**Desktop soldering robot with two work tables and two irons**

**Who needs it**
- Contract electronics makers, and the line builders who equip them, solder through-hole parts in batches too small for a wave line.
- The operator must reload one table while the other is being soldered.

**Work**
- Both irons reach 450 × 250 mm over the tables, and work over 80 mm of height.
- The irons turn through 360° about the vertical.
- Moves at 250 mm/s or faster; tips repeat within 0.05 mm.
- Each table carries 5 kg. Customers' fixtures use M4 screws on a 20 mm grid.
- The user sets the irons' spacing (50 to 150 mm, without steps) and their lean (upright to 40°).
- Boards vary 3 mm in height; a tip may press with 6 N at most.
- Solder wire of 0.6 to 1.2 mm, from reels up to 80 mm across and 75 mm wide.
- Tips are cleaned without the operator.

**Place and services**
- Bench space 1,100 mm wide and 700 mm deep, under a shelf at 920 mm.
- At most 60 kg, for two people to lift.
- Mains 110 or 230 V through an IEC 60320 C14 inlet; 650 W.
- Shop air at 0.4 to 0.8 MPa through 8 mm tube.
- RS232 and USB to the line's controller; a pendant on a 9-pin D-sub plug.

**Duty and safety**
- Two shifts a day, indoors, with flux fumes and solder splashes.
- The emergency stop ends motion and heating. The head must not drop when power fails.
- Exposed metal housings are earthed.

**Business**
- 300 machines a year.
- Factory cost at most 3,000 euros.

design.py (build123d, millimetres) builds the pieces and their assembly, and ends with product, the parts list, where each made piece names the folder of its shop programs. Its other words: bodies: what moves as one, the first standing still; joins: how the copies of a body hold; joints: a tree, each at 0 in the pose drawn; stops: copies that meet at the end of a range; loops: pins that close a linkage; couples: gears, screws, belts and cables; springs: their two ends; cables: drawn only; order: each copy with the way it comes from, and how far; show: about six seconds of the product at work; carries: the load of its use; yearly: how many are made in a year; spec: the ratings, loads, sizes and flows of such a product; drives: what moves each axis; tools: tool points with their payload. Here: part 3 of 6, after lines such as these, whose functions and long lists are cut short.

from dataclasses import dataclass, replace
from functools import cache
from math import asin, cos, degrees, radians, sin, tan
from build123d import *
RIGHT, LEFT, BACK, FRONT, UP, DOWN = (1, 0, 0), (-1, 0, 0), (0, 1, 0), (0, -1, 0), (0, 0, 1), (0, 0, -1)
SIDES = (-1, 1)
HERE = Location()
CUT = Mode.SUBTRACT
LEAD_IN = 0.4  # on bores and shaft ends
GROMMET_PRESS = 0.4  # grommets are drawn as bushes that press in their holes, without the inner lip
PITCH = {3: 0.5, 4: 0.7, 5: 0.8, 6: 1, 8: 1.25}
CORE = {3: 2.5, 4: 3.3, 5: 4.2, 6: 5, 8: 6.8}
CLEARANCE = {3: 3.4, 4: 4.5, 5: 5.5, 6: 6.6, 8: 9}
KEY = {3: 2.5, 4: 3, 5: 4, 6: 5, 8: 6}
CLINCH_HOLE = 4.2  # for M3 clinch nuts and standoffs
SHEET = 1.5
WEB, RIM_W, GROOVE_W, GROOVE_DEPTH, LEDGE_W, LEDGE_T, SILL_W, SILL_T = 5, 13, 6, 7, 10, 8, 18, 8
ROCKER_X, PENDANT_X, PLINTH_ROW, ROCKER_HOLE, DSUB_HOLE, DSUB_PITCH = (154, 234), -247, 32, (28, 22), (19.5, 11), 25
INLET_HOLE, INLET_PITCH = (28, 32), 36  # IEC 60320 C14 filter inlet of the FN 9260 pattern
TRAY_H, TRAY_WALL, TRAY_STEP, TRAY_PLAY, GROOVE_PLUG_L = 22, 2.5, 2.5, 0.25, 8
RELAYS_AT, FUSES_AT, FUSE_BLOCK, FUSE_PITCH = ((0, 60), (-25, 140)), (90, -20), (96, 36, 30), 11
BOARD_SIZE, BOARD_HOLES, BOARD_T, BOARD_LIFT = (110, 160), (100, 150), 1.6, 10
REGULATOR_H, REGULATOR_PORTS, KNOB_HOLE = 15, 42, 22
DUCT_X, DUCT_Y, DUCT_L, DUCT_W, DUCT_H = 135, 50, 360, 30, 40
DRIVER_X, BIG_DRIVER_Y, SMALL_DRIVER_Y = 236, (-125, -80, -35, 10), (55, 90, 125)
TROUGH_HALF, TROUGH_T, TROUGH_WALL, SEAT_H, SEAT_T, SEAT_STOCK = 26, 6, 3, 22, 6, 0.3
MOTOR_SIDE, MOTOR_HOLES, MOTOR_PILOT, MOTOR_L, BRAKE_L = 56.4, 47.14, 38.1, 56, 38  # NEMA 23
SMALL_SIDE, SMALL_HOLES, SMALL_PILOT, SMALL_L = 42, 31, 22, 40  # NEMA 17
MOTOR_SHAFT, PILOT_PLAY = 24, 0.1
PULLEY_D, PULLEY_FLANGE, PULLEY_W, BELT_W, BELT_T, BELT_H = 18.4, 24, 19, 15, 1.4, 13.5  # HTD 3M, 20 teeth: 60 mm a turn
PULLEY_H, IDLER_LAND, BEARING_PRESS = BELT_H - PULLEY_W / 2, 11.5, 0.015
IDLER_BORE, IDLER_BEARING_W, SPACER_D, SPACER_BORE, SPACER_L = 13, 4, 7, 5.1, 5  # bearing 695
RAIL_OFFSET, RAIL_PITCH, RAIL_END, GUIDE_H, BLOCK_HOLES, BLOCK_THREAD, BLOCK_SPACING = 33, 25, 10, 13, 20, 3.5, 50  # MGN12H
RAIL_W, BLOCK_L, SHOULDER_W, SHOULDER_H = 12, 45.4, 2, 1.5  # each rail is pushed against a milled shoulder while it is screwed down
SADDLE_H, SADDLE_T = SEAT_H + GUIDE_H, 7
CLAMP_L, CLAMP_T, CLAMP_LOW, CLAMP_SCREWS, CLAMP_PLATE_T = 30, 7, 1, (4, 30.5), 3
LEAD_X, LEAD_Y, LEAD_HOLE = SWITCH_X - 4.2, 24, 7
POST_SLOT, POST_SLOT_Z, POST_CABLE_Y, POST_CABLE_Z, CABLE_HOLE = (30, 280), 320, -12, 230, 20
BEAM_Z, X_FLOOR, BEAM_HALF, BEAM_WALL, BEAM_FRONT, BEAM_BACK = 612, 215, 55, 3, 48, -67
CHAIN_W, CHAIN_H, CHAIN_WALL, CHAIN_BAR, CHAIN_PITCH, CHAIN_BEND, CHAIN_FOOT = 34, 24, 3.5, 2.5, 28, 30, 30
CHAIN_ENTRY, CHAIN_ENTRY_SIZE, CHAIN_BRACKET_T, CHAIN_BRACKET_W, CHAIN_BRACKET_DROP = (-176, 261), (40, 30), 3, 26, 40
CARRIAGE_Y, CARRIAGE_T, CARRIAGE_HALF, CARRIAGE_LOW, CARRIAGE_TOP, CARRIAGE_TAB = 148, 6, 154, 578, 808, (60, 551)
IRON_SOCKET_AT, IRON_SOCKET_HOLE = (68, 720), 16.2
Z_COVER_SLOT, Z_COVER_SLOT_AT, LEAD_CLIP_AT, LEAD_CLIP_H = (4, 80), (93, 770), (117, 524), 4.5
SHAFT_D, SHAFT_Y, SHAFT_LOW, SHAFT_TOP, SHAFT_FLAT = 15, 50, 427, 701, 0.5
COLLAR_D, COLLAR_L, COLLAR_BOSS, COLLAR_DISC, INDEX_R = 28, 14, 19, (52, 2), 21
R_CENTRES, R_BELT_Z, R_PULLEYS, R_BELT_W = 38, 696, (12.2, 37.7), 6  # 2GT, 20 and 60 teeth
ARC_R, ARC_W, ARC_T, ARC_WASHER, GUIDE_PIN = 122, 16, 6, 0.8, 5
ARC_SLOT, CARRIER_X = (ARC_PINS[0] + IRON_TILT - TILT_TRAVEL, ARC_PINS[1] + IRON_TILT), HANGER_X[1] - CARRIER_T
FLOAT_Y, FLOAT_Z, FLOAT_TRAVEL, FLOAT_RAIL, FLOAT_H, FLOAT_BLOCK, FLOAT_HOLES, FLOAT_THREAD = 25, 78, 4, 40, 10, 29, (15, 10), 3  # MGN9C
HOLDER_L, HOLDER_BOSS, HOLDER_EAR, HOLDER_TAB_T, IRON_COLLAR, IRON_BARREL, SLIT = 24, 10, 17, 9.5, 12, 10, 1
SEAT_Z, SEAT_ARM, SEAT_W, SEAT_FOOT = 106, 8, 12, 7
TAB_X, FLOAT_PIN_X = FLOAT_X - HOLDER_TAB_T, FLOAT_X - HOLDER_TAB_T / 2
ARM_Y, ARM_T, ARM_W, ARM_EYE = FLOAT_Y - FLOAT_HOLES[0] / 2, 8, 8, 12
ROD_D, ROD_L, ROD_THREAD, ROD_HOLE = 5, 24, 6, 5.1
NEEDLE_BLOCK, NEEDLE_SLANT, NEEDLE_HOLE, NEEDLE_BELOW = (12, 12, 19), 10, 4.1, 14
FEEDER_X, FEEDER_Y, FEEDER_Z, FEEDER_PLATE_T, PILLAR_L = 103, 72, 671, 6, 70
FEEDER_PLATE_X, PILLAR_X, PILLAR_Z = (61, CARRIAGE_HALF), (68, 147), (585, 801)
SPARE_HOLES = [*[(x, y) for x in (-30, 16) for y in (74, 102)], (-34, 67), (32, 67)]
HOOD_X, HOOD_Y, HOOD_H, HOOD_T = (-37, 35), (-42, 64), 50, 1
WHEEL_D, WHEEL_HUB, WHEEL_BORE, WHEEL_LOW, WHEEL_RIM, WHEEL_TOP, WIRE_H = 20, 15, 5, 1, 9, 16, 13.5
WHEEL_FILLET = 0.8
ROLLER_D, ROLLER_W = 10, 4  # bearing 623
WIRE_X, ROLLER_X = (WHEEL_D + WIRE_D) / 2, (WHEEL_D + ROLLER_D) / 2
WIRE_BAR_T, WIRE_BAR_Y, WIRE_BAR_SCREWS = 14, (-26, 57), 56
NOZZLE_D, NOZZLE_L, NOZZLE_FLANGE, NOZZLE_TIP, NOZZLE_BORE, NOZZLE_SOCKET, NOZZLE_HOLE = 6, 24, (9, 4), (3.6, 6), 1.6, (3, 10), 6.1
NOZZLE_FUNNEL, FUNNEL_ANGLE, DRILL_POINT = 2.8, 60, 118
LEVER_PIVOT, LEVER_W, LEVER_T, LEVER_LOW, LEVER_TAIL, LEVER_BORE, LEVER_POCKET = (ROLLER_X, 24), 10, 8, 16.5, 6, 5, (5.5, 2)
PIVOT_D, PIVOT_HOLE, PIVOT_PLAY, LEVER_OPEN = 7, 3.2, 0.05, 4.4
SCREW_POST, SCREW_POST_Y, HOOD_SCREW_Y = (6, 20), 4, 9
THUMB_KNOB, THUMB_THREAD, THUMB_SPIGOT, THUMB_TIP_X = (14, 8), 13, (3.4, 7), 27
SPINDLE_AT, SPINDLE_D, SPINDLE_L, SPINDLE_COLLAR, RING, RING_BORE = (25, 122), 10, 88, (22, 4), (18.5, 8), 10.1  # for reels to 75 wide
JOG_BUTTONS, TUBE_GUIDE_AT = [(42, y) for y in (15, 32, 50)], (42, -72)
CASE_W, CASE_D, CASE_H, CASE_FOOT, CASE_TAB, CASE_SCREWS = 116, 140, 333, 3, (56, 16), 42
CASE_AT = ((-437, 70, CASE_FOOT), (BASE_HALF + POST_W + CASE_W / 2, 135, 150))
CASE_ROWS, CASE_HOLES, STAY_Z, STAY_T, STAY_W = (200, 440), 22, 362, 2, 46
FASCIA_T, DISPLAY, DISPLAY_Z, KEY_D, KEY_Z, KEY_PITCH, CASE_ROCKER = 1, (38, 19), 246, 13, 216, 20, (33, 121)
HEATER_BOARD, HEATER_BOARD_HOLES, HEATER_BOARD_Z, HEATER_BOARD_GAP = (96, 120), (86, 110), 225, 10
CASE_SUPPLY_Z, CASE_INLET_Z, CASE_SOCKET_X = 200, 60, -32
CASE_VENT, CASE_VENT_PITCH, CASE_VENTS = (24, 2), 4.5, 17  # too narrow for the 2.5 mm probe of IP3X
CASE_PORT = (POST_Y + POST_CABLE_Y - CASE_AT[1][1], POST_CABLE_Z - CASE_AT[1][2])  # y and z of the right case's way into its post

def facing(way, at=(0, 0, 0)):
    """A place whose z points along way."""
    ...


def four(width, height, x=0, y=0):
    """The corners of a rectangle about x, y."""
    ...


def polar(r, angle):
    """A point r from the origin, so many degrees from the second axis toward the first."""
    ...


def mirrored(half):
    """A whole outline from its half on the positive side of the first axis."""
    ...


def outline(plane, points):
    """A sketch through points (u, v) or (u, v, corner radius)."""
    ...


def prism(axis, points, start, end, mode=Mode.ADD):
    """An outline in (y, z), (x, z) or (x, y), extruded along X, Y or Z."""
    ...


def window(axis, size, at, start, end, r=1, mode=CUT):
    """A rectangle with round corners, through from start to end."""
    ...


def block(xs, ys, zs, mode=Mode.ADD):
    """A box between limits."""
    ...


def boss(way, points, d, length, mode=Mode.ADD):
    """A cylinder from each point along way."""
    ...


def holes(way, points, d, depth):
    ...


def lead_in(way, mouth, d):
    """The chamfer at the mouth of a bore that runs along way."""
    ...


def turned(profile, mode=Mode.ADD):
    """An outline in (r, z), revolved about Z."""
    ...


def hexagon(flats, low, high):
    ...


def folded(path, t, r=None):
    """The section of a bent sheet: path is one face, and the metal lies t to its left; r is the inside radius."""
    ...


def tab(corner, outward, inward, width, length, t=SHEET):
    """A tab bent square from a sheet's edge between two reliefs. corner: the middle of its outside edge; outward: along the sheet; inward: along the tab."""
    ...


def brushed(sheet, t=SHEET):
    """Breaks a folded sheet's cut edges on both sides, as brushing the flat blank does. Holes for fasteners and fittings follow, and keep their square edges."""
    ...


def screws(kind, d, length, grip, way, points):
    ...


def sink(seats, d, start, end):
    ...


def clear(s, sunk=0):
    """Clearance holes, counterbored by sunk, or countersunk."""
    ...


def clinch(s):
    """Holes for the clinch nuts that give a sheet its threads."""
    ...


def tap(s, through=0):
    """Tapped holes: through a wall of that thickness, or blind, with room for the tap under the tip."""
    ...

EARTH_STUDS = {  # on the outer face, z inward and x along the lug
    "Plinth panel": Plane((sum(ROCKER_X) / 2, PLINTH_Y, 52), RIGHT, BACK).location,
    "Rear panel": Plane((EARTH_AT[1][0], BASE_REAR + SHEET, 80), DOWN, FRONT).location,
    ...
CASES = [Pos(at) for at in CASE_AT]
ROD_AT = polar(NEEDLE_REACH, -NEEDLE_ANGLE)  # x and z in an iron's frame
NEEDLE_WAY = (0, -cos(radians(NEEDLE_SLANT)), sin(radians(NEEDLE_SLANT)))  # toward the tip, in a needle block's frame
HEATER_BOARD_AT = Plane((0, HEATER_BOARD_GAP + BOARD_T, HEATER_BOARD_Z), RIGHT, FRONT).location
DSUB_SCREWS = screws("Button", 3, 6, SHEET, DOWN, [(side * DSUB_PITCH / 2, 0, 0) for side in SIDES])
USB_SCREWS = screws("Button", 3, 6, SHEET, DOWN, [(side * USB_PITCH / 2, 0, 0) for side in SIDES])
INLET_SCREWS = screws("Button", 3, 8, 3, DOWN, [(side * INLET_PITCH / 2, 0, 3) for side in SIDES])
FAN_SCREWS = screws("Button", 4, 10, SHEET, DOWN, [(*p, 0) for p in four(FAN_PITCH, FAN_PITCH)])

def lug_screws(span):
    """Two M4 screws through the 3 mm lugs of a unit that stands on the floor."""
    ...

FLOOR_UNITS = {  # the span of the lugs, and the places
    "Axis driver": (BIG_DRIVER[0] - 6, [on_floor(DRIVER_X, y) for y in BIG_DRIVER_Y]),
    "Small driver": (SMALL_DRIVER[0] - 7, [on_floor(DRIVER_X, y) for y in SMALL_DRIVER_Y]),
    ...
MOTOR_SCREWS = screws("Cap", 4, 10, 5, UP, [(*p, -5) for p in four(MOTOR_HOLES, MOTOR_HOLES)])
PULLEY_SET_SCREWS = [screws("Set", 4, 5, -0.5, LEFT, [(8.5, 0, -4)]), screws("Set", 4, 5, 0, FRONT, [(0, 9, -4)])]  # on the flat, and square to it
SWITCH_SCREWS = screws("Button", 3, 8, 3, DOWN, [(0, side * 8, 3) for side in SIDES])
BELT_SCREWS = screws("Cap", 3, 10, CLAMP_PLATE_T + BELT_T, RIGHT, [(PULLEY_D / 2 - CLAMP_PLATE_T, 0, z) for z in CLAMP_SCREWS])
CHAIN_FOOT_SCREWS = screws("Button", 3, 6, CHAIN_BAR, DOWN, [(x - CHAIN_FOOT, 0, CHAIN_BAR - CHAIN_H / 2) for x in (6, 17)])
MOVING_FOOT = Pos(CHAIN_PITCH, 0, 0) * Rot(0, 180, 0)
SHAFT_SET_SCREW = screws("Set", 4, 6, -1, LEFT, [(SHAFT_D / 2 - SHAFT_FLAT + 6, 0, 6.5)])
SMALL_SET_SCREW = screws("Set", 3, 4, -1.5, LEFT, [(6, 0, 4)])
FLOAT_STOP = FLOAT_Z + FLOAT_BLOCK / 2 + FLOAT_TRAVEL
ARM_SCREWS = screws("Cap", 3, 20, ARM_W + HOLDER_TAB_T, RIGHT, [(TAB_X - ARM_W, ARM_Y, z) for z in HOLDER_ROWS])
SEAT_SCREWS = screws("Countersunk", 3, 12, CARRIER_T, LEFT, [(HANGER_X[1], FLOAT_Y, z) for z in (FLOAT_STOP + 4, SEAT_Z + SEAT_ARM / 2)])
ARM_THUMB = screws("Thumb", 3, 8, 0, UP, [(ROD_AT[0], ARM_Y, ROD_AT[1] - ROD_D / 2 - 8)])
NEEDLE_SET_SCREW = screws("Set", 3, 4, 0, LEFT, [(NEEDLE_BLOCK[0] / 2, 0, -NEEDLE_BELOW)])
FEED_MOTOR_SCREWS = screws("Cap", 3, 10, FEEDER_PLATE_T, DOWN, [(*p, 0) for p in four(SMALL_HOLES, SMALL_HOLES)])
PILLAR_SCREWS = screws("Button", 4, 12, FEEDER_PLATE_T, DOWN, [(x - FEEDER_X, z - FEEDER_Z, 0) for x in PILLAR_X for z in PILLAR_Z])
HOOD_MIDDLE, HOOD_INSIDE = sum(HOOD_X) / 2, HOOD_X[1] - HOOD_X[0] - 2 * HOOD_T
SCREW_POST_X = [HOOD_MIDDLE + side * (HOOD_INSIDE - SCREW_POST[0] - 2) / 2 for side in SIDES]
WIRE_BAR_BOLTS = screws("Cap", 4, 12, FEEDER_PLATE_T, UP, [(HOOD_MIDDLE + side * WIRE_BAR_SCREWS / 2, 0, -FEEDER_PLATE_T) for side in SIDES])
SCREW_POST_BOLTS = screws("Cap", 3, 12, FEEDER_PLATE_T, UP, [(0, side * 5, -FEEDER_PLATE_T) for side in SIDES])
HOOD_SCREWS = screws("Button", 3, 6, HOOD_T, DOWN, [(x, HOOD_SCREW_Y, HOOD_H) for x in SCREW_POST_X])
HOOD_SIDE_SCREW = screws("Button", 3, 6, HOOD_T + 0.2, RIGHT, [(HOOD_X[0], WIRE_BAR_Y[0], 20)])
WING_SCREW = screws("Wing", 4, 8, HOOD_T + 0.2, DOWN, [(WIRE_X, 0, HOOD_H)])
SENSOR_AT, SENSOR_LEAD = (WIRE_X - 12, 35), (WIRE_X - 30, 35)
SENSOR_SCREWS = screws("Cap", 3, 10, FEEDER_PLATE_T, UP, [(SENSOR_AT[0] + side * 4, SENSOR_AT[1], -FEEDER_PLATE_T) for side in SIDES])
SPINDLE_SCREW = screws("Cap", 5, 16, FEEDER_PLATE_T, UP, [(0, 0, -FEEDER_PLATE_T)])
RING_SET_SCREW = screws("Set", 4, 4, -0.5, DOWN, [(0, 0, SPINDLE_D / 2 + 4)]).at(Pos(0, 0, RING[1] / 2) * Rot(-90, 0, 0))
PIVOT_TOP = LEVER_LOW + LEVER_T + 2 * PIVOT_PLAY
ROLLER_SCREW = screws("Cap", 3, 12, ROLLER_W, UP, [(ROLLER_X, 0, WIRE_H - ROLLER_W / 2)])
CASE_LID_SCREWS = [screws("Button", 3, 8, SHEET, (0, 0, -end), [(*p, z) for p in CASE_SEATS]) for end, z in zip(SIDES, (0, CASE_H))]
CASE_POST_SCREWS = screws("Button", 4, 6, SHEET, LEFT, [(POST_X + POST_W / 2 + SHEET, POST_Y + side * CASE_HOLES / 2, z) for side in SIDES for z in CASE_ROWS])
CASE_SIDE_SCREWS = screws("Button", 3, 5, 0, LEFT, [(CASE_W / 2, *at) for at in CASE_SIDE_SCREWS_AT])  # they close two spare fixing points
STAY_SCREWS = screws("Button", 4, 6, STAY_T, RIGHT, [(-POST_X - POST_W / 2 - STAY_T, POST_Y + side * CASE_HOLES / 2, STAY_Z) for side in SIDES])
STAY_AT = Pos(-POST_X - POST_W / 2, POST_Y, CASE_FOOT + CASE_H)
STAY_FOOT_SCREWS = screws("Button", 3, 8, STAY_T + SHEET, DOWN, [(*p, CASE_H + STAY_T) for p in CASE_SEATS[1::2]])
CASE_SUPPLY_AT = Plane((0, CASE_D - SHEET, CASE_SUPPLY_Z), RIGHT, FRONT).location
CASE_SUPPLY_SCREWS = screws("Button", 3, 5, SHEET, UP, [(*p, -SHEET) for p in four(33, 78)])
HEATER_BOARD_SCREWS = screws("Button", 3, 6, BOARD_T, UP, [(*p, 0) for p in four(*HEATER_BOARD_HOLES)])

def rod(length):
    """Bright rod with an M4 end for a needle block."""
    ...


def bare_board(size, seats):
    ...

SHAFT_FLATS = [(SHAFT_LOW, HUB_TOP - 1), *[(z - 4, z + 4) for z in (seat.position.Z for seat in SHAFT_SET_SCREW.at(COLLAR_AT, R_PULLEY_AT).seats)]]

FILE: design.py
@cache
def make_spring_seat():
    """Its foot ends the iron's float; its arm takes the spring and the guide pin."""
    wall, top = CARRIER_X, SEAT_Z + SEAT_ARM
    with BuildPart() as seat:
        prism("Y", [(wall, FLOAT_STOP), (wall, top), (TAB_X, top), (TAB_X, SEAT_Z), (wall - SEAT_FOOT, SEAT_Z, 3.2), (wall - SEAT_FOOT, FLOAT_STOP)], FLOAT_Y - SEAT_W / 2, FLOAT_Y + SEAT_W / 2)
        holes(UP, [(FLOAT_PIN_X, FLOAT_Y, SEAT_Z)], 4.2, SEAT_ARM)
        tap(replace(SEAT_SCREWS, seats=SEAT_SCREWS.seats[:1]), SEAT_FOOT)
        tap(replace(SEAT_SCREWS, seats=SEAT_SCREWS.seats[1:]))
    return seat.part


@cache
def make_needle_arm():
    """Screwed to the cool holder, and clear of the heater; the needle's rod turns and slides in its eye."""
    (x, z), eye, outer, top = ROD_AT, ARM_EYE / 2, TAB_X - ARM_W, FLOAT_Z + HOLDER_L / 2 - 2
    with BuildPart() as arm:
        prism("Y", [(TAB_X, top, 1), (outer, top, 1), (outer, z + eye + outer - x, 5), (x, z + eye, 5), (x - eye, z + eye, 3), (x - eye, z - 8, 2), (x + eye, z - 8, 2), (x + eye, z, 5), (TAB_X, z + TAB_X - x - eye, 5)], ARM_Y - ARM_T / 2, ARM_Y + ARM_T / 2)
        holes(BACK, [(x, ARM_Y - ARM_T / 2, z)], ROD_HOLE, ARM_T)
        clear(ARM_SCREWS)
        tap(ARM_THUMB, 8 + ROD_D / 2)
    return arm.part


@cache
def make_needle_rod():
    return rod(ROD_L)


@cache
def make_needle_block():
    """Holds a wire needle, or the air nozzle."""
    width, depth, height = NEEDLE_BLOCK
    with BuildPart() as swivel:
        window("Z", (width, depth), (0, 0), -height, 0, 1, Mode.ADD)
        tap(screws("Cap", 4, ROD_THREAD, 0, DOWN, [(0, 0, 0)]))
        holes(NEEDLE_WAY, [Vector(0, 0, -NEEDLE_BELOW) - Vector(NEEDLE_WAY) * depth], NEEDLE_HOLE, 2 * depth)
        tap(NEEDLE_SET_SCREW, width / 2)
    return swivel.part


# ======== Wire feeders ========
WIRE_BARS = [Pos(0, y, 0) for y in WIRE_BAR_Y]
SCREW_POSTS = [Pos(x, SCREW_POST_Y, 0) for x in SCREW_POST_X]
SPRING_H = LEVER_LOW + LEVER_T / 2

@cache
def make_feeder_plate():
    """All its holes go through, so that it serves the left feeder turned over."""
    low, top = CARRIAGE_LOW - FEEDER_Z, CARRIAGE_TOP - FEEDER_Z
    with BuildPart() as plate:
        window("Z", (FEEDER_PLATE_X[1] - FEEDER_PLATE_X[0], top - low), (sum(FEEDER_PLATE_X) / 2 - FEEDER_X, (top + low) / 2), -FEEDER_PLATE_T, 0, 3, Mode.ADD)
        holes(DOWN, [(0, 0, 0)], SMALL_PILOT + 3 * PILOT_PLAY, FEEDER_PLATE_T)
        for row in (FEED_MOTOR_SCREWS, PILLAR_SCREWS, WIRE_BAR_BOLTS.at(*WIRE_BARS), SCREW_POST_BOLTS.at(*SCREW_POSTS), SENSOR_SCREWS, SPINDLE_SCREW.at(Pos(*SPINDLE_AT))):
            clear(row)
        for d, points in ((3, [*SPARE_HOLES, LEVER_PIVOT]), (4, [TUBE_GUIDE_AT]), (6, JOG_BUTTONS), (LEAD_HOLE, [SENSOR_LEAD])):
            holes(DOWN, [(*p, 0) for p in points], d, FEEDER_PLATE_T)
    return plate.part


@cache
def make_wire_bar():
    """The feeder's top and bottom wall; each holds a nozzle under a set screw, and the lower one takes the hood's wing screw and side screw."""
    high = HOOD_H - HOOD_T
    with BuildPart() as bar:
        prism("Y", [(HOOD_MIDDLE + x, *rest) for x, *rest in mirrored([(HOOD_INSIDE / 2 - 0.2, 0), (HOOD_INSIDE / 2 - 0.2, high - 0.2, 2)])], -WIRE_BAR_T / 2, WIRE_BAR_T / 2)
        holes(BACK, [(WIRE_X, -WIRE_BAR_T / 2, WIRE_H)], NOZZLE_HOLE, WIRE_BAR_T)
        holes(RIGHT, [(WIRE_X, 0, WIRE_H)], 4, 12)
        holes(RIGHT, [(WIRE_X + 12, 0, WIRE_H)], CLEARANCE[4], HOOD_X[1])
        for row in (WIRE_BAR_BOLTS, WING_SCREW, HOOD_SIDE_SCREW.within(WIRE_BARS[0])):
            tap(row)
    return bar.part


@cache
def make_screw_post():
    """Takes a screw of the hood; the outer one takes the pressure screw too."""
    with BuildPart() as post:
        block((-SCREW_POST[0] / 2, SCREW_POST[0] / 2), (-SCREW_POST[1] / 2, SCREW_POST[1] / 2), (0, HOOD_H - HOOD_T))
        holes(RIGHT, [(-SCREW_POST[0] / 2, -SCREW_POST_Y, SPRING_H)], 5, SCREW_POST[0])
        tap(SCREW_POST_BOLTS)
        tap(HOOD_SCREWS.within(SCREW_POSTS[1]))
    return post.part


@cache
def make_right_hood():
    with BuildPart() as hood:
        prism("Y", folded([(HOOD_X[1], 0.5), (HOOD_X[1], HOOD_H), (HOOD_X[0], HOOD_H), (HOOD_X[0], 0.5)], HOOD_T), *HOOD_Y)
        for row in (HOOD_SCREWS, HOOD_SIDE_SCREW, WING_SCREW.at(WIRE_BARS[0])):
            clear(row)
        window("X", (7, 2 * (SPRING_H + 3.5)), (0, 0), HOOD_X[1] - HOOD_T, HOOD_X[1], 3)
    return hood.part


@cache
def make_left_hood():
    with BuildPart() as hood:
        add(mirror(make_right_hood(), Plane.YZ, mode=Mode.PRIVATE))
    return hood.part


@cache
def make_feed_wheel():
    """Its rim is knurled."""
    with BuildPart() as wheel:
        turned([(WHEEL_BORE / 2, 0), (WHEEL_HUB / 2, 0), (WHEEL_HUB / 2, WHEEL_RIM - WHEEL_LOW, WHEEL_FILLET), (WHEEL_D / 2, WHEEL_RIM - WHEEL_LOW), (WHEEL_D / 2, WHEEL_TOP - WHEEL_LOW), (WHEEL_BORE / 2, WHEEL_TOP - WHEEL_LOW)])
        lead_in(UP, (0, 0, 0), WHEEL_BORE)
        tap(SMALL_SET_SCREW, WHEEL_HUB / 2)
    return wheel.part


@cache
def make_pressure_lever():
    """Carries the roller on a boss; with a pocket for the spring in each edge, it serves both feeders."""
    x, y = LEVER_PIVOT
    with BuildPart() as lever:
        window("Z", (LEVER_W, y + LEVER_W / 2 + LEVER_TAIL), (x, (y + LEVER_W / 2 - LEVER_TAIL) / 2), LEVER_LOW, LEVER_LOW + LEVER_T, 3, Mode.ADD)
        boss(DOWN, [(ROLLER_X, 0, LEVER_LOW)], 5, LEVER_LOW - WIRE_H - ROLLER_W / 2)
        holes(UP, [(x, y, LEVER_LOW)], LEVER_BORE, LEVER_T)
        lead_in(UP, (x, y, LEVER_LOW), LEVER_BORE)
        for side in SIDES:
            holes((-side, 0, 0), [(x + side * LEVER_W / 2, 0, SPRING_H)], *LEVER_POCKET)
        tap(ROLLER_SCREW, LEVER_T + 1)
    return lever.part


@cache
def make_lever_pivot():
    journal, shoulder = (LEVER_BORE - PIVOT_PLAY) / 2, LEVER_LOW - PIVOT_PLAY
    with BuildPart() as pivot:
        turned([(PIVOT_HOLE / 2, 0), (PIVOT_D / 2, 0), (PIVOT_D / 2, shoulder), (journal, shoulder), (journal, PIVOT_TOP - LEAD_IN), (journal - LEAD_IN, PIVOT_TOP), (PIVOT_HOLE / 2, PIVOT_TOP)])
    return pivot.part


@cache
def make_pressure_screw():
    """M5, with a spigot for the spring and a knurled knob."""
    (knob, thick), (spigot, long), relief = THUMB_KNOB, THUMB_SPIGOT, 2
    with BuildPart() as screw:
        turned([(0, -long), (spigot / 2, -long), (spigot / 2, 0), (2.5, 0), (2.5, THUMB_THREAD - relief), (1.9, THUMB_THREAD - relief), (1.9, THUMB_THREAD), (knob / 2, THUMB_THREAD), (knob / 2, THUMB_THREAD + thick), (0, THUMB_THREAD + thick)])
    return screw.part


@cache
def make_wire_nozzle():
    """The PTFE tube screws into the M3 thread behind its flange, so that the wire cannot push it out. A funnel at each end of the bore takes the wire in."""
    (flange, thick), (tip, cone), (socket, deep) = NOZZLE_FLANGE, NOZZLE_TIP, NOZZLE_SOCKET
    core, floor, bore = CORE[socket] / 2, deep - thick + 4 * PITCH[socket], NOZZLE_BORE / 2
    funnel, point = (NOZZLE_FUNNEL / 2 - bore) / tan(radians(FUNNEL_ANGLE / 2)), (core - bore) / tan(radians(DRILL_POINT / 2))
    with BuildPart() as nozzle:
        turned([(socket / 2, -thick), (flange / 2, -thick), (flange / 2, 0), (NOZZLE_D / 2, 0), (NOZZLE_D / 2, NOZZLE_L - cone), (tip / 2, NOZZLE_L),
                (NOZZLE_FUNNEL / 2, NOZZLE_L), (bore, NOZZLE_L - funnel), (bore, floor + point), (core, floor), (core, deep - thick), (socket / 2, deep - thick)])
    return nozzle.part


@cache
def make_reel_spindle():
    (collar, thick), r = SPINDLE_COLLAR, SPINDLE_D / 2
    with BuildPart() as spindle:
        turned([(0, 0), (collar / 2, 0), (collar / 2, thick), (r, thick), (r, SPINDLE_L - 1), (r - 1, SPINDLE_L), (0, SPINDLE_L)])
        tap(SPINDLE_SCREW)
    return spindle.part


@cache
def make_lock_ring():
    with BuildPart() as ring:
        boss(UP, [(0, 0, 0)], *RING)
        holes(UP, [(0, 0, 0)], RING_BORE, RING[1])
        tap(RING_SET_SCREW, RING[0] / 2)
    return ring.part


FLOAT_SPRING = {"wire": 0.5, "outer": 6, "active_coils": 10, "free_length": 21, "fitted_length": SEAT_Z - FLOAT_Z - HOLDER_L / 2}
PRESSURE_SPRING = {"wire": 0.7, "outer": 5, "active_coils": 5, "free_length": 10.5, "fitted_length": THUMB_TIP_X - ROLLER_X - LEVER_W / 2 + LEVER_POCKET[1]}


def coil(sizes):
    with BuildPart() as spring:
        boss(UP, [(0, 0, 0)], sizes["outer"], sizes["fitted_length"])
        holes(UP, [(0, 0, 0)], sizes["outer"] - 2 * sizes["wire"], sizes["fitted_length"])
    return spring.part


@cache
def make_float_spring():
    return coil(FLOAT_SPRING)


@cache
def make_pressure_spring():
    return coil(PRESSURE_SPRING)


# ======== Temperature controllers ========
def front_openings(start, end, play, rocker):
    window("Y", (DISPLAY[0] + play, DISPLAY[1] + play), (0, DISPLAY_Z), start, end, 0.5)
    window("Y", rocker, CASE_ROCKER, start, end, 0.5)
    holes(BACK, [(k * KEY_PITCH, start, KEY_Z) for k in (-1, 0, 1)], KEY_D + play, end - start)


@cache
def make_case_chassis():
    """Front, left wall and back."""
    half, (width, length) = CASE_W / 2, CASE_TAB
    with BuildPart() as chassis:
        prism("Z", folded([(half - 2 * SHEET, CASE_D), (-half, CASE_D), (-half, 0), (half - 2 * SHEET, 0)], SHEET), SHEET, CASE_H - SHEET)
        for y, inward in ((0, BACK), (CASE_D, FRONT)):
            for z, outward in ((SHEET, DOWN), (CASE_H - SHEET, UP)):
                tab((0, y, z), outward, inward, width, length)
        with BuildSketch(Plane.XZ.offset(-CASE_D)):  # vents
            with Locations((0, 30), (0, CASE_H - 30)), GridLocations(CASE_VENT_PITCH, 1, CASE_VENTS, 1):
                SlotOverall(*CASE_VENT, rotation=90)
        extrude(amount=SHEET, mode=CUT)
        brushed(chassis)
        for row in CASE_LID_SCREWS:
            clinch(row)
        sink([EARTH_STUDS["Case chassis"]], 4, -SHEET, 0)
        sink(HEATER_BOARD_SCREWS.at(HEATER_BOARD_AT).seats, CLINCH_HOLE, BOARD_T + HEATER_BOARD_GAP - SHEET, BOARD_T + HEATER_BOARD_GAP)  # clinch standoffs
        front_openings(0, SHEET, 1, ROCKER_HOLE[::-1])
        clear(CASE_POST_SCREWS.within(CASES[1]))
        clear(CASE_SUPPLY_SCREWS.at(CASE_SUPPLY_AT))
        holes(RIGHT, [(-half, *CASE_PORT)], CABLE_HOLE, SHEET)
        holes(FRONT, [(0, CASE_D, CASE_INLET_Z)], CABLE_HOLE, SHEET)
        holes(FRONT, [(CASE_SOCKET_X, CASE_D, CASE_INLET_Z)], IRON_SOCKET_HOLE, SHEET)
    return chassis.part


@cache
def make_case_lid():
    """Bottom, right wall and top."""
    half = CASE_W / 2
    with BuildPart() as lid:
        prism("Y", folded([(-half, 0), (half, 0), (half, CASE_H), (-half, CASE_H)], SHEET), 0, CASE_D)
        brushed(lid)
        for row in CASE_LID_SCREWS:
            clear(row)
        clinch(CASE_SIDE_SCREWS)
        sink([EARTH_STUDS["Case lid"]], 4, -SHEET, 0)
    return lid.part


@cache
def make_fascia():
    with BuildPart() as fascia:
        window("Y", (CASE_W - 3, CASE_H - 4), (0, CASE_H / 2), -FASCIA_T, 0, 1, Mode.ADD)
        front_openings(-FASCIA_T, 0, 0.6, (ROCKER_HOLE[1] + 4, ROCKER_HOLE[0] + 4))
    return fascia.part


@cache
def make_heater_board():
    return bare_board(HEATER_BOARD, four(*HEATER_BOARD_HOLES))


@cache
def make_case_stay():
    """Ties the left controller, which stands on the bench, to its post."""
    reach = CASE_AT[0][0] - CASE_SCREWS / 2 - 8 - STAY_AT.position.X
    with BuildPart() as stay:
        prism("Y", folded([(reach, 0), (0, 0), (0, STAY_Z - STAY_AT.position.Z + 12)], STAY_T), -STAY_W / 2 - 8, STAY_W / 2)
        clear(STAY_SCREWS.within(STAY_AT))
        clear(STAY_FOOT_SCREWS.at(CASES[0]).within(STAY_AT))
    return stay.part


# ======== Bought parts, to their catalogue sizes ========
def thread(male, d, start, end, pitch=None):
    return {"male": male, "d": d, "pitch": pitch or PITCH[d], "from": list(start), "to": list(end)}


def threads_for(s, depth):
    """The threads in a bought unit that these screws go into."""
    return [thread(False, s.d, (seat * Pos(0, 0, -s.grip)).position, (seat * Pos(0, 0, -s.grip - depth)).position) for seat in s.seats]


@cache
def make_screw(kind, d, length):
    r = d / 2
    head = {"Cap screw": {3: 2.75, 4: 3.5, 5: 4.25, 6: 5, 8: 6.5}[d], "Button screw": 0.95 * d, "Countersunk screw": 1.12 * d}.get(kind)
    top, key, crown = {
        "Cap screw": lambda: (d, KEY[d], [(r, 0), (head, 0), (head, 0.9 * d), (0.9 * head, d)]),
        "Button screw": lambda: (0.55 * d, KEY[d] - 0.5 - (d > 4) / 2, [(r, 0), (head, 0), (head, 0.1 * d), (0.75 * head, 0.36 * d), (0.45 * head, 0.55 * d)]),
        "Countersunk screw": lambda: (0, KEY[d] - 0.5, [(r, r - head), (head, 0)]),
        "Set screw": lambda: (0, r, [(r, 0)]),
        "Hexagon screw": lambda: (0, 0, [(r, 0)]),
        "Thumb screw": lambda: (2.5 * d, 0, [(r, 0), (d, 0), (d, 1.7 * d), (1.6 * d, 1.7 * d), (1.6 * d, 2.5 * d)]),
    }[kind]()
    with BuildPart() as screw:
        turned([(0, -length), (r - 0.1 * d, -length), (r, 0.1 * d - length), *crown, (0, top)])
        if key:
            prism("Z", [polar(key / 2 / cos(radians(30)), 60 * k) for k in range(6)], top - 0.4 * d, top, CUT)
        if kind == "Hexagon screw":
            hexagon(d + 3, 0, 0.7 * d)
    return screw.part


@cache
def make_round(*steps, bore=0, start=0):
    """A bought part that is a stack of (diameter, length) along z."""
    with BuildPart() as part:
        z = start
        for d, length in steps:
            boss(UP, [(0, 0, z)], d, length)
            z += length
        if bore:
            holes(UP, [(0, 0, start)], bore, z - start)
    return part.part


@cache
def make_shoulder_screw(stud, shoulder, head, key):
    """Each as (diameter, length); the shoulder stands on z = 0."""
    top = shoulder[1] + head[1]
    with BuildPart() as screw:
        add(make_round(stud, shoulder, head, start=-stud[1]))
        prism("Z", [polar(key / 2 / cos(radians(30)), 60 * k) for k in range(6)], top - 0.6 * head[1], top, CUT)
    return screw.part


@cache
def make_dowel(d, length, bore=0):
    r, lead = d / 2, 0.3 if bore else 0.1 * d
    with BuildPart() as dowel:
        turned([(bore / 2, 0), (r - lead, 0), (r, lead), (r, length - lead), (r - lead, length), (bore / 2, length)])
    return dowel.part


@cache
def make_nut(d, flats, height):
    with BuildPart() as nut:
        hexagon(flats, 0, height)
        holes(UP, [(0, 0, 0)], d, height)
    return nut.part


@cache
def make_hex_pillar(d, flats, length, stud):
    with BuildPart() as pillar:
        hexagon(flats, 0, length)
        boss(DOWN, [(0, 0, 0)], d, stud)
        holes(DOWN, [(0, 0, length)], d, 2.5 * d)
    return pillar.part


@cache
def make_outer_ring(inner, outside, width):
    with BuildPart() as ring:
        shield, lip = inner / 2 + 0.05, outside / 2 - 0.1 * (outside - inner) - 0.5
        turned([(shield, 0.3), (lip, 0.3), (lip, 0), (outside / 2, 0), (outside / 2, width), (lip, width), (lip, width - 0.3), (shield, width - 0.3)])
    return ring.part


@cache
def make_motor(brake=False):
    """NEMA 23 stepper, 1.2 N m; its face at z = 0, its plug on the -x side."""
    length, half, flute = MOTOR_L + BRAKE_L * brake, MOTOR_SIDE / 2, MOTOR_HOLES / 2 - 4.5
    with BuildPart() as motor:
        window("Z", (MOTOR_SIDE, MOTOR_SIDE), (0, 0), -5, 0, 4, Mode.ADD)
        prism("Z", mirrored([(flute, half), (flute, flute, 4), (half, flute), (half, -flute), (flute, -flute, 4), (flute, -half)]), -length, -5)
        boss(UP, [(0, 0, 0)], MOTOR_PILOT, 1.6)
        block((-half - 3, -half), (-8, 8), (-MOTOR_L + 2, -MOTOR_L + 10))
        holes(DOWN, [(0, 0, -9)], 34.5, 38)
        holes(DOWN, [(0, 0, 2)], 8.05, MOTOR_L - 2)
        clear(MOTOR_SCREWS)
    return motor.part


@cache
def make_rotor(shaft, drum, length):
    with BuildPart() as rotor:
        boss(DOWN, [(0, 0, MOTOR_SHAFT)], shaft, MOTOR_SHAFT + length - 4.2)
        boss(DOWN, [(0, 0, -9.05)], drum, length - 18.1)
        block((shaft / 2 - 0.5, shaft), (-shaft, shaft), (4, MOTOR_SHAFT), CUT)
    return rotor.part


@cache
def make_small_motor():
    """NEMA 17 stepper, 0.4 N m; its plug on the +y side."""
    half = SMALL_SIDE / 2
    with BuildPart() as motor:
        prism("Z", mirrored([(half - 4, half), (half, half - 4), (half, 4 - half), (half - 4, -half)]), -SMALL_L, 0)
        boss(UP, [(0, 0, 0)], SMALL_PILOT, 2)
        block((-8, 8), (half, half + 4), (2 - SMALL_L, 9 - SMALL_L))
        holes(DOWN, [(0, 0, -9)], 24.5, SMALL_L - 18)
        holes(DOWN, [(0, 0, 2)], 5.05, SMALL_L - 2)
        holes(DOWN, [(*p, 0) for p in four(SMALL_HOLES, SMALL_HOLES)], 3, 5)
    return motor.part


def pulley_teeth(d, count, groove, low, width):
    holes(UP, [(*polar(d / 2 - groove / 6, 360 * k / count), low) for k in range(count)], groove, width)


@cache
def make_motor_pulley():
    with BuildPart() as pulley:
        add(make_round((18, 8), (PULLEY_FLANGE, 1), (PULLEY_D, PULLEY_W - 2), (PULLEY_FLANGE, 1), bore=8, start=-8))
        pulley_teeth(PULLEY_D, 20, 1.8, 1, PULLEY_W - 2)
        for row in PULLEY_SET_SCREWS:
            tap(row, 9)
    return pulley.part


@cache
def make_idler_pulley():
    """A land lies between its two bearings."""
    with BuildPart() as pulley:
        add(make_round((PULLEY_FLANGE, 1), (PULLEY_D, PULLEY_W - 2), (PULLEY_FLANGE, 1), bore=IDLER_LAND))
        pulley_teeth(PULLEY_D, 20, 1.8, 1, PULLEY_W - 2)
        for way, z in ((UP, 0), (DOWN, PULLEY_W)):
            holes(way, [(0, 0, z)], IDLER_BORE - BEARING_PRESS, (PULLEY_W - SPACER_L) / 2)
            lead_in(way, (0, 0, z), IDLER_BORE - BEARING_PRESS)
    return pulley.part


@cache
def make_small_pulley():
    with BuildPart() as pulley:
        add(make_round((15, 8), (16, 1), (R_PULLEYS[0], 7), (16, 1), bore=5))
        pulley_teeth(R_PULLEYS[0], 20, 1.1, 9, 7)
        tap(SMALL_SET_SCREW, 7.5)
    return pulley.part


@cache
def make_shaft_pulley():
    with BuildPart() as pulley:
        add(make_round((COLLAR_BOSS, 2), (COLLAR_D, 8.5), (42, 1), (R_PULLEYS[1], 7), (42, 1), bore=SHAFT_D))
        pulley_teeth(R_PULLEYS[1], 60, 1.1, 11.5, 7)
        tap(SHAFT_SET_SCREW, COLLAR_D / 2)
    return pulley.part


@cache
def make_belt(centres, first=PULLEY_D, second=PULLEY_D, width=BELT_W, t=BELT_T):
    # Its back, from the pulleys' tooth tips outward; the teeth are left off
    lean = (first - second) / 2 / centres
    with BuildPart() as belt:
        with BuildSketch():
            for more, mode in ((t, Mode.ADD), (0, CUT)):
                a, b = first / 2 + more, second / 2 + more
                with Locations((0, 0)):
                    Circle(a, mode=mode)
                with Locations((0, centres)):
                    Circle(b, mode=mode)
                add(outline(Plane.XY, mirrored([(a * (1 - lean**2) ** 0.5, a * lean), (b * (1 - lean**2) ** 0.5, centres + b * lean)])), mode=mode)
        extrude(amount=width / 2, both=True)
    return belt.part


@cache
def make_clamp_plate():
    with BuildPart() as plate:
        block((PULLEY_D / 2 - CLAMP_PLATE_T, PULLEY_D / 2), (-CLAMP_L / 2, CLAMP_L / 2), (CLAMP_LOW, SADDLE_H - 1))
        holes(UP, [(PULLEY_D / 2 - 0.3, 3 * k + 1.5, BELT_H - BELT_W / 2) for k in range(-5, 5)], 1.8, BELT_W)
        clear(BELT_SCREWS)
    return plate.part


@cache
def make_rail(length, width=RAIL_W, height=8, pitch=RAIL_PITCH, tapped=False):
    count, half = (length - 2 * RAIL_END) // pitch + 1, width / 2
    with BuildPart() as rail:
        prism("Y", mirrored([(half, 0), (half, height - 3), (half - 0.8, height - 2.2), (half, height - 1.4), (half, height)]), -length / 2, length / 2)
        spots = [(0, (k - (count - 1) / 2) * pitch, height) for k in range(count)]
        holes(DOWN, spots, 4 if tapped else 3.5, height)
        if not tapped:
            holes(DOWN, spots, 6, 4.5)
    return rail.part


@cache
def make_guide_block(width=27, length=BLOCK_L, height=GUIDE_H, rail=(RAIL_W, 8), pitch=(BLOCK_HOLES, BLOCK_HOLES), deep=BLOCK_THREAD):
    half, top = rail[0] / 2 + 0.03, rail[1] + 0.03
    with BuildPart() as carriage:
        block((-width / 2, width / 2), (-length / 2, length / 2), (height / 4, height))
        prism("Y", mirrored([(half, 0), (half, top - 3), (half - 0.78, top - 2.23), (half, top - 1.45), (half, top)]), -length / 2, length / 2, CUT)
        holes(DOWN, [(*p, height) for p in four(*pitch)], 3, deep)
    return carriage.part


@cache
def make_home_switch():
    with BuildPart() as switch:
        block((-6, 6), (-12, 12), (0, 3))
        block((-6, 6), (-3.2, 3.2), (3, 15))
        block((-2.5, 2.5), (-4, 4), (5, 15), CUT)
        clear(SWITCH_SCREWS)
    return switch.part


@cache
def make_chain_link(foot=None):
    """Two cheeks, each with a bore in its outer leaf and a pin on its inner one, and two bars; an end link has a foot."""
    leaf, r, notch = CHAIN_WALL / 2 - 0.05, CHAIN_H / 2, 7
    with BuildPart() as link:
        for side in SIDES:
            for near, far, y in ((0, CHAIN_PITCH, CHAIN_W / 2 - leaf / 2), (CHAIN_PITCH, 0, CHAIN_W / 2 - CHAIN_WALL + leaf / 2)):
                with BuildSketch(Plane.XZ.offset(-side * y)):
                    with Locations((near, 0)):
                        Circle(r)
                    with Locations(((CHAIN_PITCH + (notch if near else -notch)) / 2, 0)):
                        Rectangle(CHAIN_PITCH - notch, CHAIN_H)
                    with Locations((far, 0)):
                        Circle(r + 0.2, mode=CUT)
                extrude(amount=leaf / 2, both=True)
            holes((0, -side, 0), [(0, side * CHAIN_W / 2, 0)], 6.2, leaf)
            boss((0, side, 0), [(CHAIN_PITCH, side * (CHAIN_W / 2 - CHAIN_WALL), 0)], 6, CHAIN_WALL - 0.3)
            block((notch + 2, CHAIN_PITCH - notch - 2), (-CHAIN_W / 2, CHAIN_W / 2), (side * r, side * (r - CHAIN_BAR)))
        if foot:
            at = HERE if foot == "fixed" else MOVING_FOOT
            with Locations(at * Pos((notch + 3 - CHAIN_FOOT) / 2, 0, CHAIN_BAR / 2 - r)):
                Box(CHAIN_FOOT + notch + 3, CHAIN_W - 2 * CHAIN_WALL, CHAIN_BAR)
            with Locations(at * Pos(1.2 - CHAIN_FOOT, 0, CHAIN_BAR - r)):  # strain relief: a bar with an eye for each cable tie; the ties are left off
                Box(2.4, CHAIN_W - 2 * CHAIN_WALL, 3.4, align=(Align.CENTER, Align.CENTER, Align.MIN))
                with GridLocations(1, 6.2, 1, 4):
                    Box(2.4, 3, 1.6, align=(Align.CENTER, Align.CENTER, Align.MIN), mode=CUT)
            clear(CHAIN_FOOT_SCREWS.at(at))
    return link.part


@cache
def make_grommet(hole, wall):
    """Its flange lies on z = 0, its neck in the wall below."""
    return make_round((hole + GROMMET_PRESS, wall), (hole + 4, 1.5), bore=0.8 * hole, start=-wall)


@cache
def make_blanking_plug(hole):
    return make_round((hole + GROMMET_PRESS, SHEET + 1), (hole + 3, 1), start=-SHEET - 1)


@cache
def make_groove_plug():
    with BuildPart() as plug:
        block((-GROOVE_W / 2, GROOVE_W / 2), (0, GROOVE_PLUG_L), (-GROOVE_DEPTH, 0))
    return plug.part


@cache
def make_lead_clip():
    with BuildPart() as clip:
        window("Z", (12, 12), (0, 0), 0, 1.5, 1, Mode.ADD)
        boss(RIGHT, [(-3, 0, LEAD_CLIP_H)], 8, 6)
        holes(RIGHT, [(-3, 0, LEAD_CLIP_H)], 5.4, 6)
    return clip.part


@cache
def make_iron_socket():
    """M16, five pins and a key; its flange lies on z = 0."""
    with BuildPart() as socket:
        add(make_round((11, 6), (16, 10), (19, 2), (16, 7), start=-16))
        holes(DOWN, [(0, 0, 9)], 12.5, 6)
        block((-1, 1), (5, 7), (3, 9))
        boss(UP, [(*polar(3.5, 60 * k), 3) for k in range(1, 6)], 1.5, 5)
    return socket.part


@cache
def make_iron_plug():
    """With its coupling ring and cord grip; the insert is left off."""
    with BuildPart() as plug:
        add(make_round((19, 10), (15, 18), (9, 8), start=3))
        holes(UP, [(0, 0, 3)], 16, 6)
    return plug.part


@cache
def make_cable_gland():
    with BuildPart() as gland:
        add(make_round((CABLE_HOLE, 8), (22, 7), (24, 16), (20, 2), start=-8))
        hexagon(24, 0, 4)
        holes(UP, [(0, 0, -8)], 14, 33)
    return gland.part


@cache
def make_case_inlet():
    """M20, three pins for the mains; its flange lies on z = 0."""
    with BuildPart() as inlet:
        add(make_round((CABLE_HOLE, 8), (26, 2), (18, 7), start=-8))
        holes(DOWN, [(0, 0, 9)], 14, 6)
        boss(UP, [(*polar(4, 120 * k), 3) for k in range(3)], 2, 5)
    return inlet.part


@cache
def make_case_plug():
    """With its coupling ring and cord grip; the insert is left off."""
    with BuildPart() as plug:
        add(make_round((24, 10), (20, 20), (10, 8), start=3))
        holes(UP, [(0, 0, 3)], 18, 6)
    return plug.part


@cache
def make_window_grommet():
    length, width = CHAIN_ENTRY_SIZE
    with BuildPart() as grommet:
        window("Z", (length + 4, width + 4), (0, 0), 0, 1.5, 8, Mode.ADD)
        window("Z", (length + GROMMET_PRESS, width + GROMMET_PRESS), (0, 0), -BEAM_WALL, 0, 6, Mode.ADD)
        window("Z", (length - 2, width - 2), (0, 0), -BEAM_WALL, 1.5, 5)
    return grommet.part


@cache
def make_iron_tip():
    with BuildPart() as tip:
        turned([(0, 0), (0.6, 0), (3, 12), (3, 22), (0, 22)])
    return tip.part


@cache
def make_iron_grip():
    with BuildPart() as grip:
        turned([(0, 92), (8, 92), (8, 160), (5, 168), (3.5, 176), (0, 176)])
    return grip.part


@cache
def make_lock_knob():
    with BuildPart() as knob:
        add(make_round((WING_SCREW.d, WING_SCREW.length), (13, 8), start=-WING_SCREW.length))
        window("Z", (11, 24), (0, 0), 8, 20, 5, Mode.ADD)
    return knob.part


@cache
def make_tube_guide():
    with BuildPart() as guide:
        add(make_round((4, 5), (10, WIRE_H), start=-5))
        boss(BACK, [(0, -8, WIRE_H)], 10, 16)
        holes(BACK, [(0, -8, WIRE_H)], 4, 16)
    return guide.part


@cache
def make_wire_sensor():
    with BuildPart() as sensor:
        block((-8, 17), (-4, 4), (0, 16))
        holes(BACK, [(WIRE_X - SENSOR_AT[0], -4, WIRE_H)], 2.5, 8)
        holes(UP, [(side * 4, 0, 0) for side in SIDES], 3, 5)
    return sensor.part


@cache
def make_push_button():
    """19 mm, flat stainless face in a raised bezel."""
    with BuildPart() as button:
        turned([(0, -32), (7.5, -32), (7.5, -20), (9.5, -20), (9.5, 0), (11, 0), (11, 0.8), (9.6, 2), (8, 2), (8, 1), (7.6, 1), (7.6, 1.8), (0, 1.8)])
    return button.part


@cache
def make_mushroom():
    with BuildPart() as head:
        turned([(0, 12), (9, 12), (9, 17), (16, 18), (16, 26, 4), (0, 28)])
    return head.part


@cache
def make_rocker_frame():
    width, height = ROCKER_HOLE[0] - 0.3, ROCKER_HOLE[1] - 0.3
    with BuildPart() as frame:
        window("Z", (width, height), (0, 0), -22, 0, 0.6, Mode.ADD)
        window("Z", (width + 3.5, height + 3.5), (0, 0), 0, 2.5, 1, Mode.ADD)
        for side in SIDES:  # snap arms
            prism("Y", [(side * width / 2, -SHEET), (side * (width / 2 + 0.7), -SHEET), (side * width / 2, -7)], -4, 4)
        block((-10.5, 10.5), (-8.5, 8.5), (0, 3), CUT)
    return frame.part


@cache
def make_rocker():
    with BuildPart() as rocker:
        prism("Y", [(-10.5, 0), (-10.5, 8), (0, 4.5), (10.5, 3.5), (10.5, 0)], -8.5, 8.5)
    return rocker.part


@cache
def make_dsub():
    """DE-9 socket, mounted from behind."""
    with BuildPart() as socket:
        window("Z", (31, 12.5), (0, 0), -SHEET - 4, -SHEET, 1, Mode.ADD)
        prism("Z", mirrored([(8.6, 4.2, 2), (7.4, -4.2, 2)]), -SHEET, 4.5)
        block((-9, 9), (-5, 5), (-14, -SHEET - 4))
        holes(DOWN, [(2.77 * (k - (n - 1) / 2), y, 4.5) for n, y in ((5, 1.4), (4, -1.4)) for k in range(n)], 1.1, 4)
        tap(DSUB_SCREWS, 4)
    return socket.part


@cache
def make_usb_socket():
    with BuildPart() as socket:
        window("Z", (36, 13), (0, 0), -SHEET - 6, -SHEET, 3, Mode.ADD)
        block((-8, 8), (-6.5, 6.5), (-26, -SHEET - 6))
        block((-4.3, 4.3), (-3.9, 3.9), (-10, 0), CUT)
        tap(USB_SCREWS, 6)
    return socket.part


@cache
def make_mains_inlet():
    """IEC 60320 C14 with fuse drawer and filter."""
    with BuildPart() as inlet:
        window("Z", (46, 35), (0, 0), 0, 3, 4, Mode.ADD)
        window("Z", (INLET_HOLE[0] - 0.6, INLET_HOLE[1] - 0.6), (0, 0), -48, 0, 1, Mode.ADD)
        prism("Z", mirrored([(12, 4), (12, -7), (7, -12)]), -14, 3, CUT)
        clear(INLET_SCREWS)
    return inlet.part


@cache
def make_fan():
    with BuildPart() as fan:
        window("Z", (60, 60), (0, 0), -SHEET - 15, -SHEET, 4, Mode.ADD)
        holes(DOWN, [(0, 0, 0)], 57, 20)
        boss(DOWN, [(0, 0, -SHEET - 2)], 26, 13)
        with Locations((0, 0, -SHEET - 9)), PolarLocations(20.5, 7), Locations(Rot(35, 0, 0)):
            Box(17, 13, 1)
        tap(FAN_SCREWS, 15)
    return fan.part


@cache
def make_supply(width, length, row):
    """Enclosed switching supply; its terminals at the +y end."""
    with BuildPart() as supply:
        block((-width / 2, width / 2), (-length / 2, length / 2), (0, 30))
        block((-width / 2 + 2, width / 2 - 2), (length / 2 - 16, length / 2), (16, 30), CUT)
        holes(DOWN, [(9.5 * k, length / 2 - 8, 16) for k in range(-4, 5)], 6, 2)
        with Locations((0, -10, 30)), GridLocations(8, 45, 10, 3):
            Box(3, 34, 2, mode=CUT)
        tap(row, 5)
    return supply.part


def lugs(name, width, beyond=5):
    span = FLOOR_UNITS[name][0]
    block((-span / 2 - beyond, span / 2 + beyond), (-width / 2, width / 2), (0, 3))
    clear(lug_screws(span))


@cache
def make_driver(name, size):
    """Microstep driver on edge: heat sink at the back, signal and power plugs on top."""
    length, width, height = size
    with BuildPart() as driver:
        block((10 - length / 2, length / 2 - 10), (-width / 2, width / 2), (0, height - 10))
        with Locations((0, width / 2, height / 2)), GridLocations(7, 1, int(length // 7) - 4, 1):
            Box(4, 12, height - 10, mode=CUT)
        for side in SIDES:
            block((side * 6, side * (length / 2 - 14)), (-8, 2), (height - 10, height))
        lugs(name, width, (length - FLOOR_UNITS[name][0]) / 2)
    return driver.part


@cache
def make_wire_duct():
    with BuildPart() as duct:
        block((-DUCT_L / 2, DUCT_L / 2), (-DUCT_W / 2, DUCT_W / 2), (0, DUCT_H))
        block((-DUCT_L / 2, DUCT_L / 2), (1.5 - DUCT_W / 2, DUCT_W / 2 - 1.5), (3, DUCT_H), CUT)
        with Locations((0, 0, DUCT_H)), GridLocations(15, 1, 23, 1):
            Box(8, DUCT_W, 2 * DUCT_H - 16, mode=CUT)
        clear(lug_screws(FLOOR_UNITS["Wire duct"][0]))
    return duct.part


@cache
def make_stop_relay():
    with BuildPart() as relay:
        block((-24, 24), (-17, 17), (0, 36))
        with Locations((0, 0, 40)), GridLocations(14, 18, 3, 2):
            Box(6.3, 0.8, 8)
        lugs("Stop relay", 16)
    return relay.part

@cache
def make_fuse_block():
    """A row of blade fuses, one for each driver."""
    length, width, height = FUSE_BLOCK
    with BuildPart() as fuses:
        block((-length / 2, length / 2), (-width / 2, width / 2), (0, height))
        with Locations((0, width / 4, height)), GridLocations(FUSE_PITCH, 1, len(BIG_DRIVER_Y + SMALL_DRIVER_Y), 1):
            Box(4, 11, 12)
        lugs("Fuse block", 16)
    return fuses.part


@cache
def make_air_valve():
    with BuildPart() as valve:
        block((-11, 11), (-28, 28), (0, 28))
        block((-11, 11), (-58, -28), (2, 32))
        boss(BACK, [(0, 28, z) for z in (7, 21)], 11, 14)
        lugs("Air valve", 16)
    return valve.part


@cache
def make_air_regulator():
    """Lies on its bracket, with an elbow in each port; its knob stands through the rear panel."""
    with BuildPart() as regulator:
        block((-14, 14), (8, 36), (0, 30))
        boss(BACK, [(0, 36, REGULATOR_H)], 24, 20)
        boss(BACK, [(0, 56, REGULATOR_H)], KNOB_HOLE - 2, 16)
        boss(RIGHT, [(-REGULATOR_PORTS / 2, 28, REGULATOR_H)], 10, REGULATOR_PORTS)
        boss(FRONT, [(side * REGULATOR_PORTS / 2, 34, REGULATOR_H) for side in SIDES], 13, 20)
        lugs("Air regulator", 16)
    return regulator.part


@cache
def make_terminal_strip(ways):
    with BuildPart() as strip:
        block((-33, 33), (-11, 11), (0, 17))
        with Locations((0, 0, 17)), GridLocations(64 / ways, 1, ways, 1):
            Box(48 / ways, 22, 12, mode=CUT)
        lugs("Terminal strip", 22)
    return strip.part


@cache
def make_earth_lug():
    with BuildPart() as lug:
        add(make_round((9, 1), bore=4.3))
        block((4, 18), (-2.5, 2.5), (0, 1))
        block((9, 18), (-2.5, 2.5), (1, 5))
    return lug.part


@cache
def make_display():
    with BuildPart() as display:
        window("Z", DISPLAY, (0, 0), 0, HEATER_BOARD_GAP + FASCIA_T - 0.5, 0.5, Mode.ADD)
        with Locations((0, 0, HEATER_BOARD_GAP + FASCIA_T - 0.5)), GridLocations(12, 1, 3, 1):
            Box(8, 14, 0.4, mode=CUT)
    return display.part


@cache
def make_key():
    with BuildPart() as key:
        block((-6, 6), (-6, 6), (0, 4))
        turned([(0, 4), (KEY_D / 2, 4), (KEY_D / 2, HEATER_BOARD_GAP + 4, 2), (0, HEATER_BOARD_GAP + 4)])
    return key.part


# ======== Where each copy stands, in the order of assembly ========
PLACES, JOINS, SCREW_SIZES, OF = {}, [], {}, {}  # OF: (drive or side, piece) -> its copy


def place(piece, body, *spots):
    """Notes copies of a piece on a body, and gives their names."""
    known = PLACES.setdefault(piece, [])
    known += [(body, at) for at in spots]
    return [f"{piece}-{n + 1}" for n in range(len(known) - len(spots), len(known))]


def places(piece):
    return [at for _, at in PLACES[piece]]


def way_in(frame, way):
    return tuple(round(v, 6) + 0 for v in (frame * Pos(way)).position - frame.position)


def point_in(frame, point):
    return [round(v, 3) + 0 for v in (frame * Pos(point)).position]


def step(names, way, travel):
    return {"put": names, "from": list(way), "travel": travel}


def fit(piece, body, spots, way=UP, travel=60):
    """One step: copies come from that way."""
    return step(place(piece, body, *spots), way, travel)


def seat(piece, body, spots, travel=30, way=UP):
    """One step: copies come along their own axis."""
    return fit(piece, body, spots, way_in(spots[0], way), travel)


def unit(parts, at, travel=60, way=UP):
    """One step: the parts of a bought unit, each as (piece, body) or (piece, body, its place in the unit)."""
    return step([name for piece, body, *spot in parts for name in place(piece, body, at * spot[0] if spot else at)], way_in(at, way), travel)


def screw_in(row, body, sunk=0):
    SCREW_SIZES[row.name] = row
    return seat(row.name, body, row.seats, row.length + sunk + 2)


def group(name, steps, way, travel):
    return [{"group": name, "steps": steps}, step(["@" + name], way, travel)]


def joined(one, to, how):
    """Joins what a step puts to another copy."""
    JOINS.extend([name, to, how] for name in one["put"])
    return one


def last(piece):
    return f"{piece}-{len(PLACES[piece])}"


def pin(row, piece, body="frame"):
    """Dowels are pressed into the last copy of a piece."""
    return joined(seat(row.name, body, [s * Pos(0, 0, row.grip - row.length) for s in row.seats], row.length), last(piece), "press")


def with_washer(row, body):
    return [seat("Clamp washer", body, [s * Pos(0, 0, -ARC_WASHER) for s in row.seats], 5), screw_in(row, body)]


def note(key, *pieces):
    OF.update({(key, piece): last(piece) for piece in pieces})


def bearing(kind, inner, outer, at, housing, way=UP):
    one = unit([(f"{kind} inner ring", inner), (f"{kind} outer ring", outer)], at, 25, way)
    if housing:
        JOINS.append([last(f"{kind} outer ring"), housing, "press"])
    return one


def grommet(kind, at, wall, body="frame"):
    return joined(seat(f"{kind} grommet", body, [at], 8), last(wall), "press")


def gland(at, thick, kind="Cable gland", **nut_way):
    return [seat(kind, "frame", [at], 10), {**seat("Gland nut", "frame", [at * Pos(0, 0, -thick) * Rot(180, 0, 0)], 10), **nut_way}]


def clinch_nuts(row, sheet):
    return joined(seat("Clinch nut", "frame", [s * Pos(0, 0, -row.grip - SHEET) * Rot(180, 0, 0) for s in row.seats], 6), last(sheet), "press")


def earth_point(sheet, frame=HERE):
    """A clinch stud, a lug whose teeth bite through the coat, and a nut."""
    at = frame * EARTH_STUDS[sheet]
    return [joined(seat("Earth stud", "frame", [at], 14, DOWN), last(sheet), "press"), seat("Earth lug", "frame", [at * Pos(0, 0, SHEET)], 12), seat("Earth nut", "frame", [at * Pos(0, 0, SHEET + 1)], 12)]


def lead_grommet(drive, wall):
    return grommet("Lead", drive.frame * facing(DOWN, (LEAD_X, drive.home - LEAD_Y, -TROUGH_T)), wall)


def rails_on(drive):
    """The rails go against their shoulders; each half is screwed down with the blocks pushed to the other end."""
    rail, row = f"{drive.name[0].upper()} rail", drive.rail_screws
    steps = [unit([(rail, drive.fixed, Pos(0, drive.middle, 0)), *[(f"{rail} block", drive.moving, Pos(0, drive.saddle + y, 0)) for y in drive.blocks]], drive.frame * Pos(x, 0, drive.seat)) for x in drive.rails]
    blocks = [name for one in steps for name in one["put"][1:]]
    for end in SIDES:
        half = replace(row, seats=tuple(s for s in row.seats if (s.position.Y > drive.middle) == (end < 0)))
        push = drive.middle + end * ((drive.rail_length - BLOCK_L) / 2 - max(drive.blocks)) - drive.saddle
        steps.append({**screw_in(half.at(drive.frame), drive.fixed), "aside": {name: list(way_in(drive.frame, (0, push, 0))) for name in blocks}})
    return steps
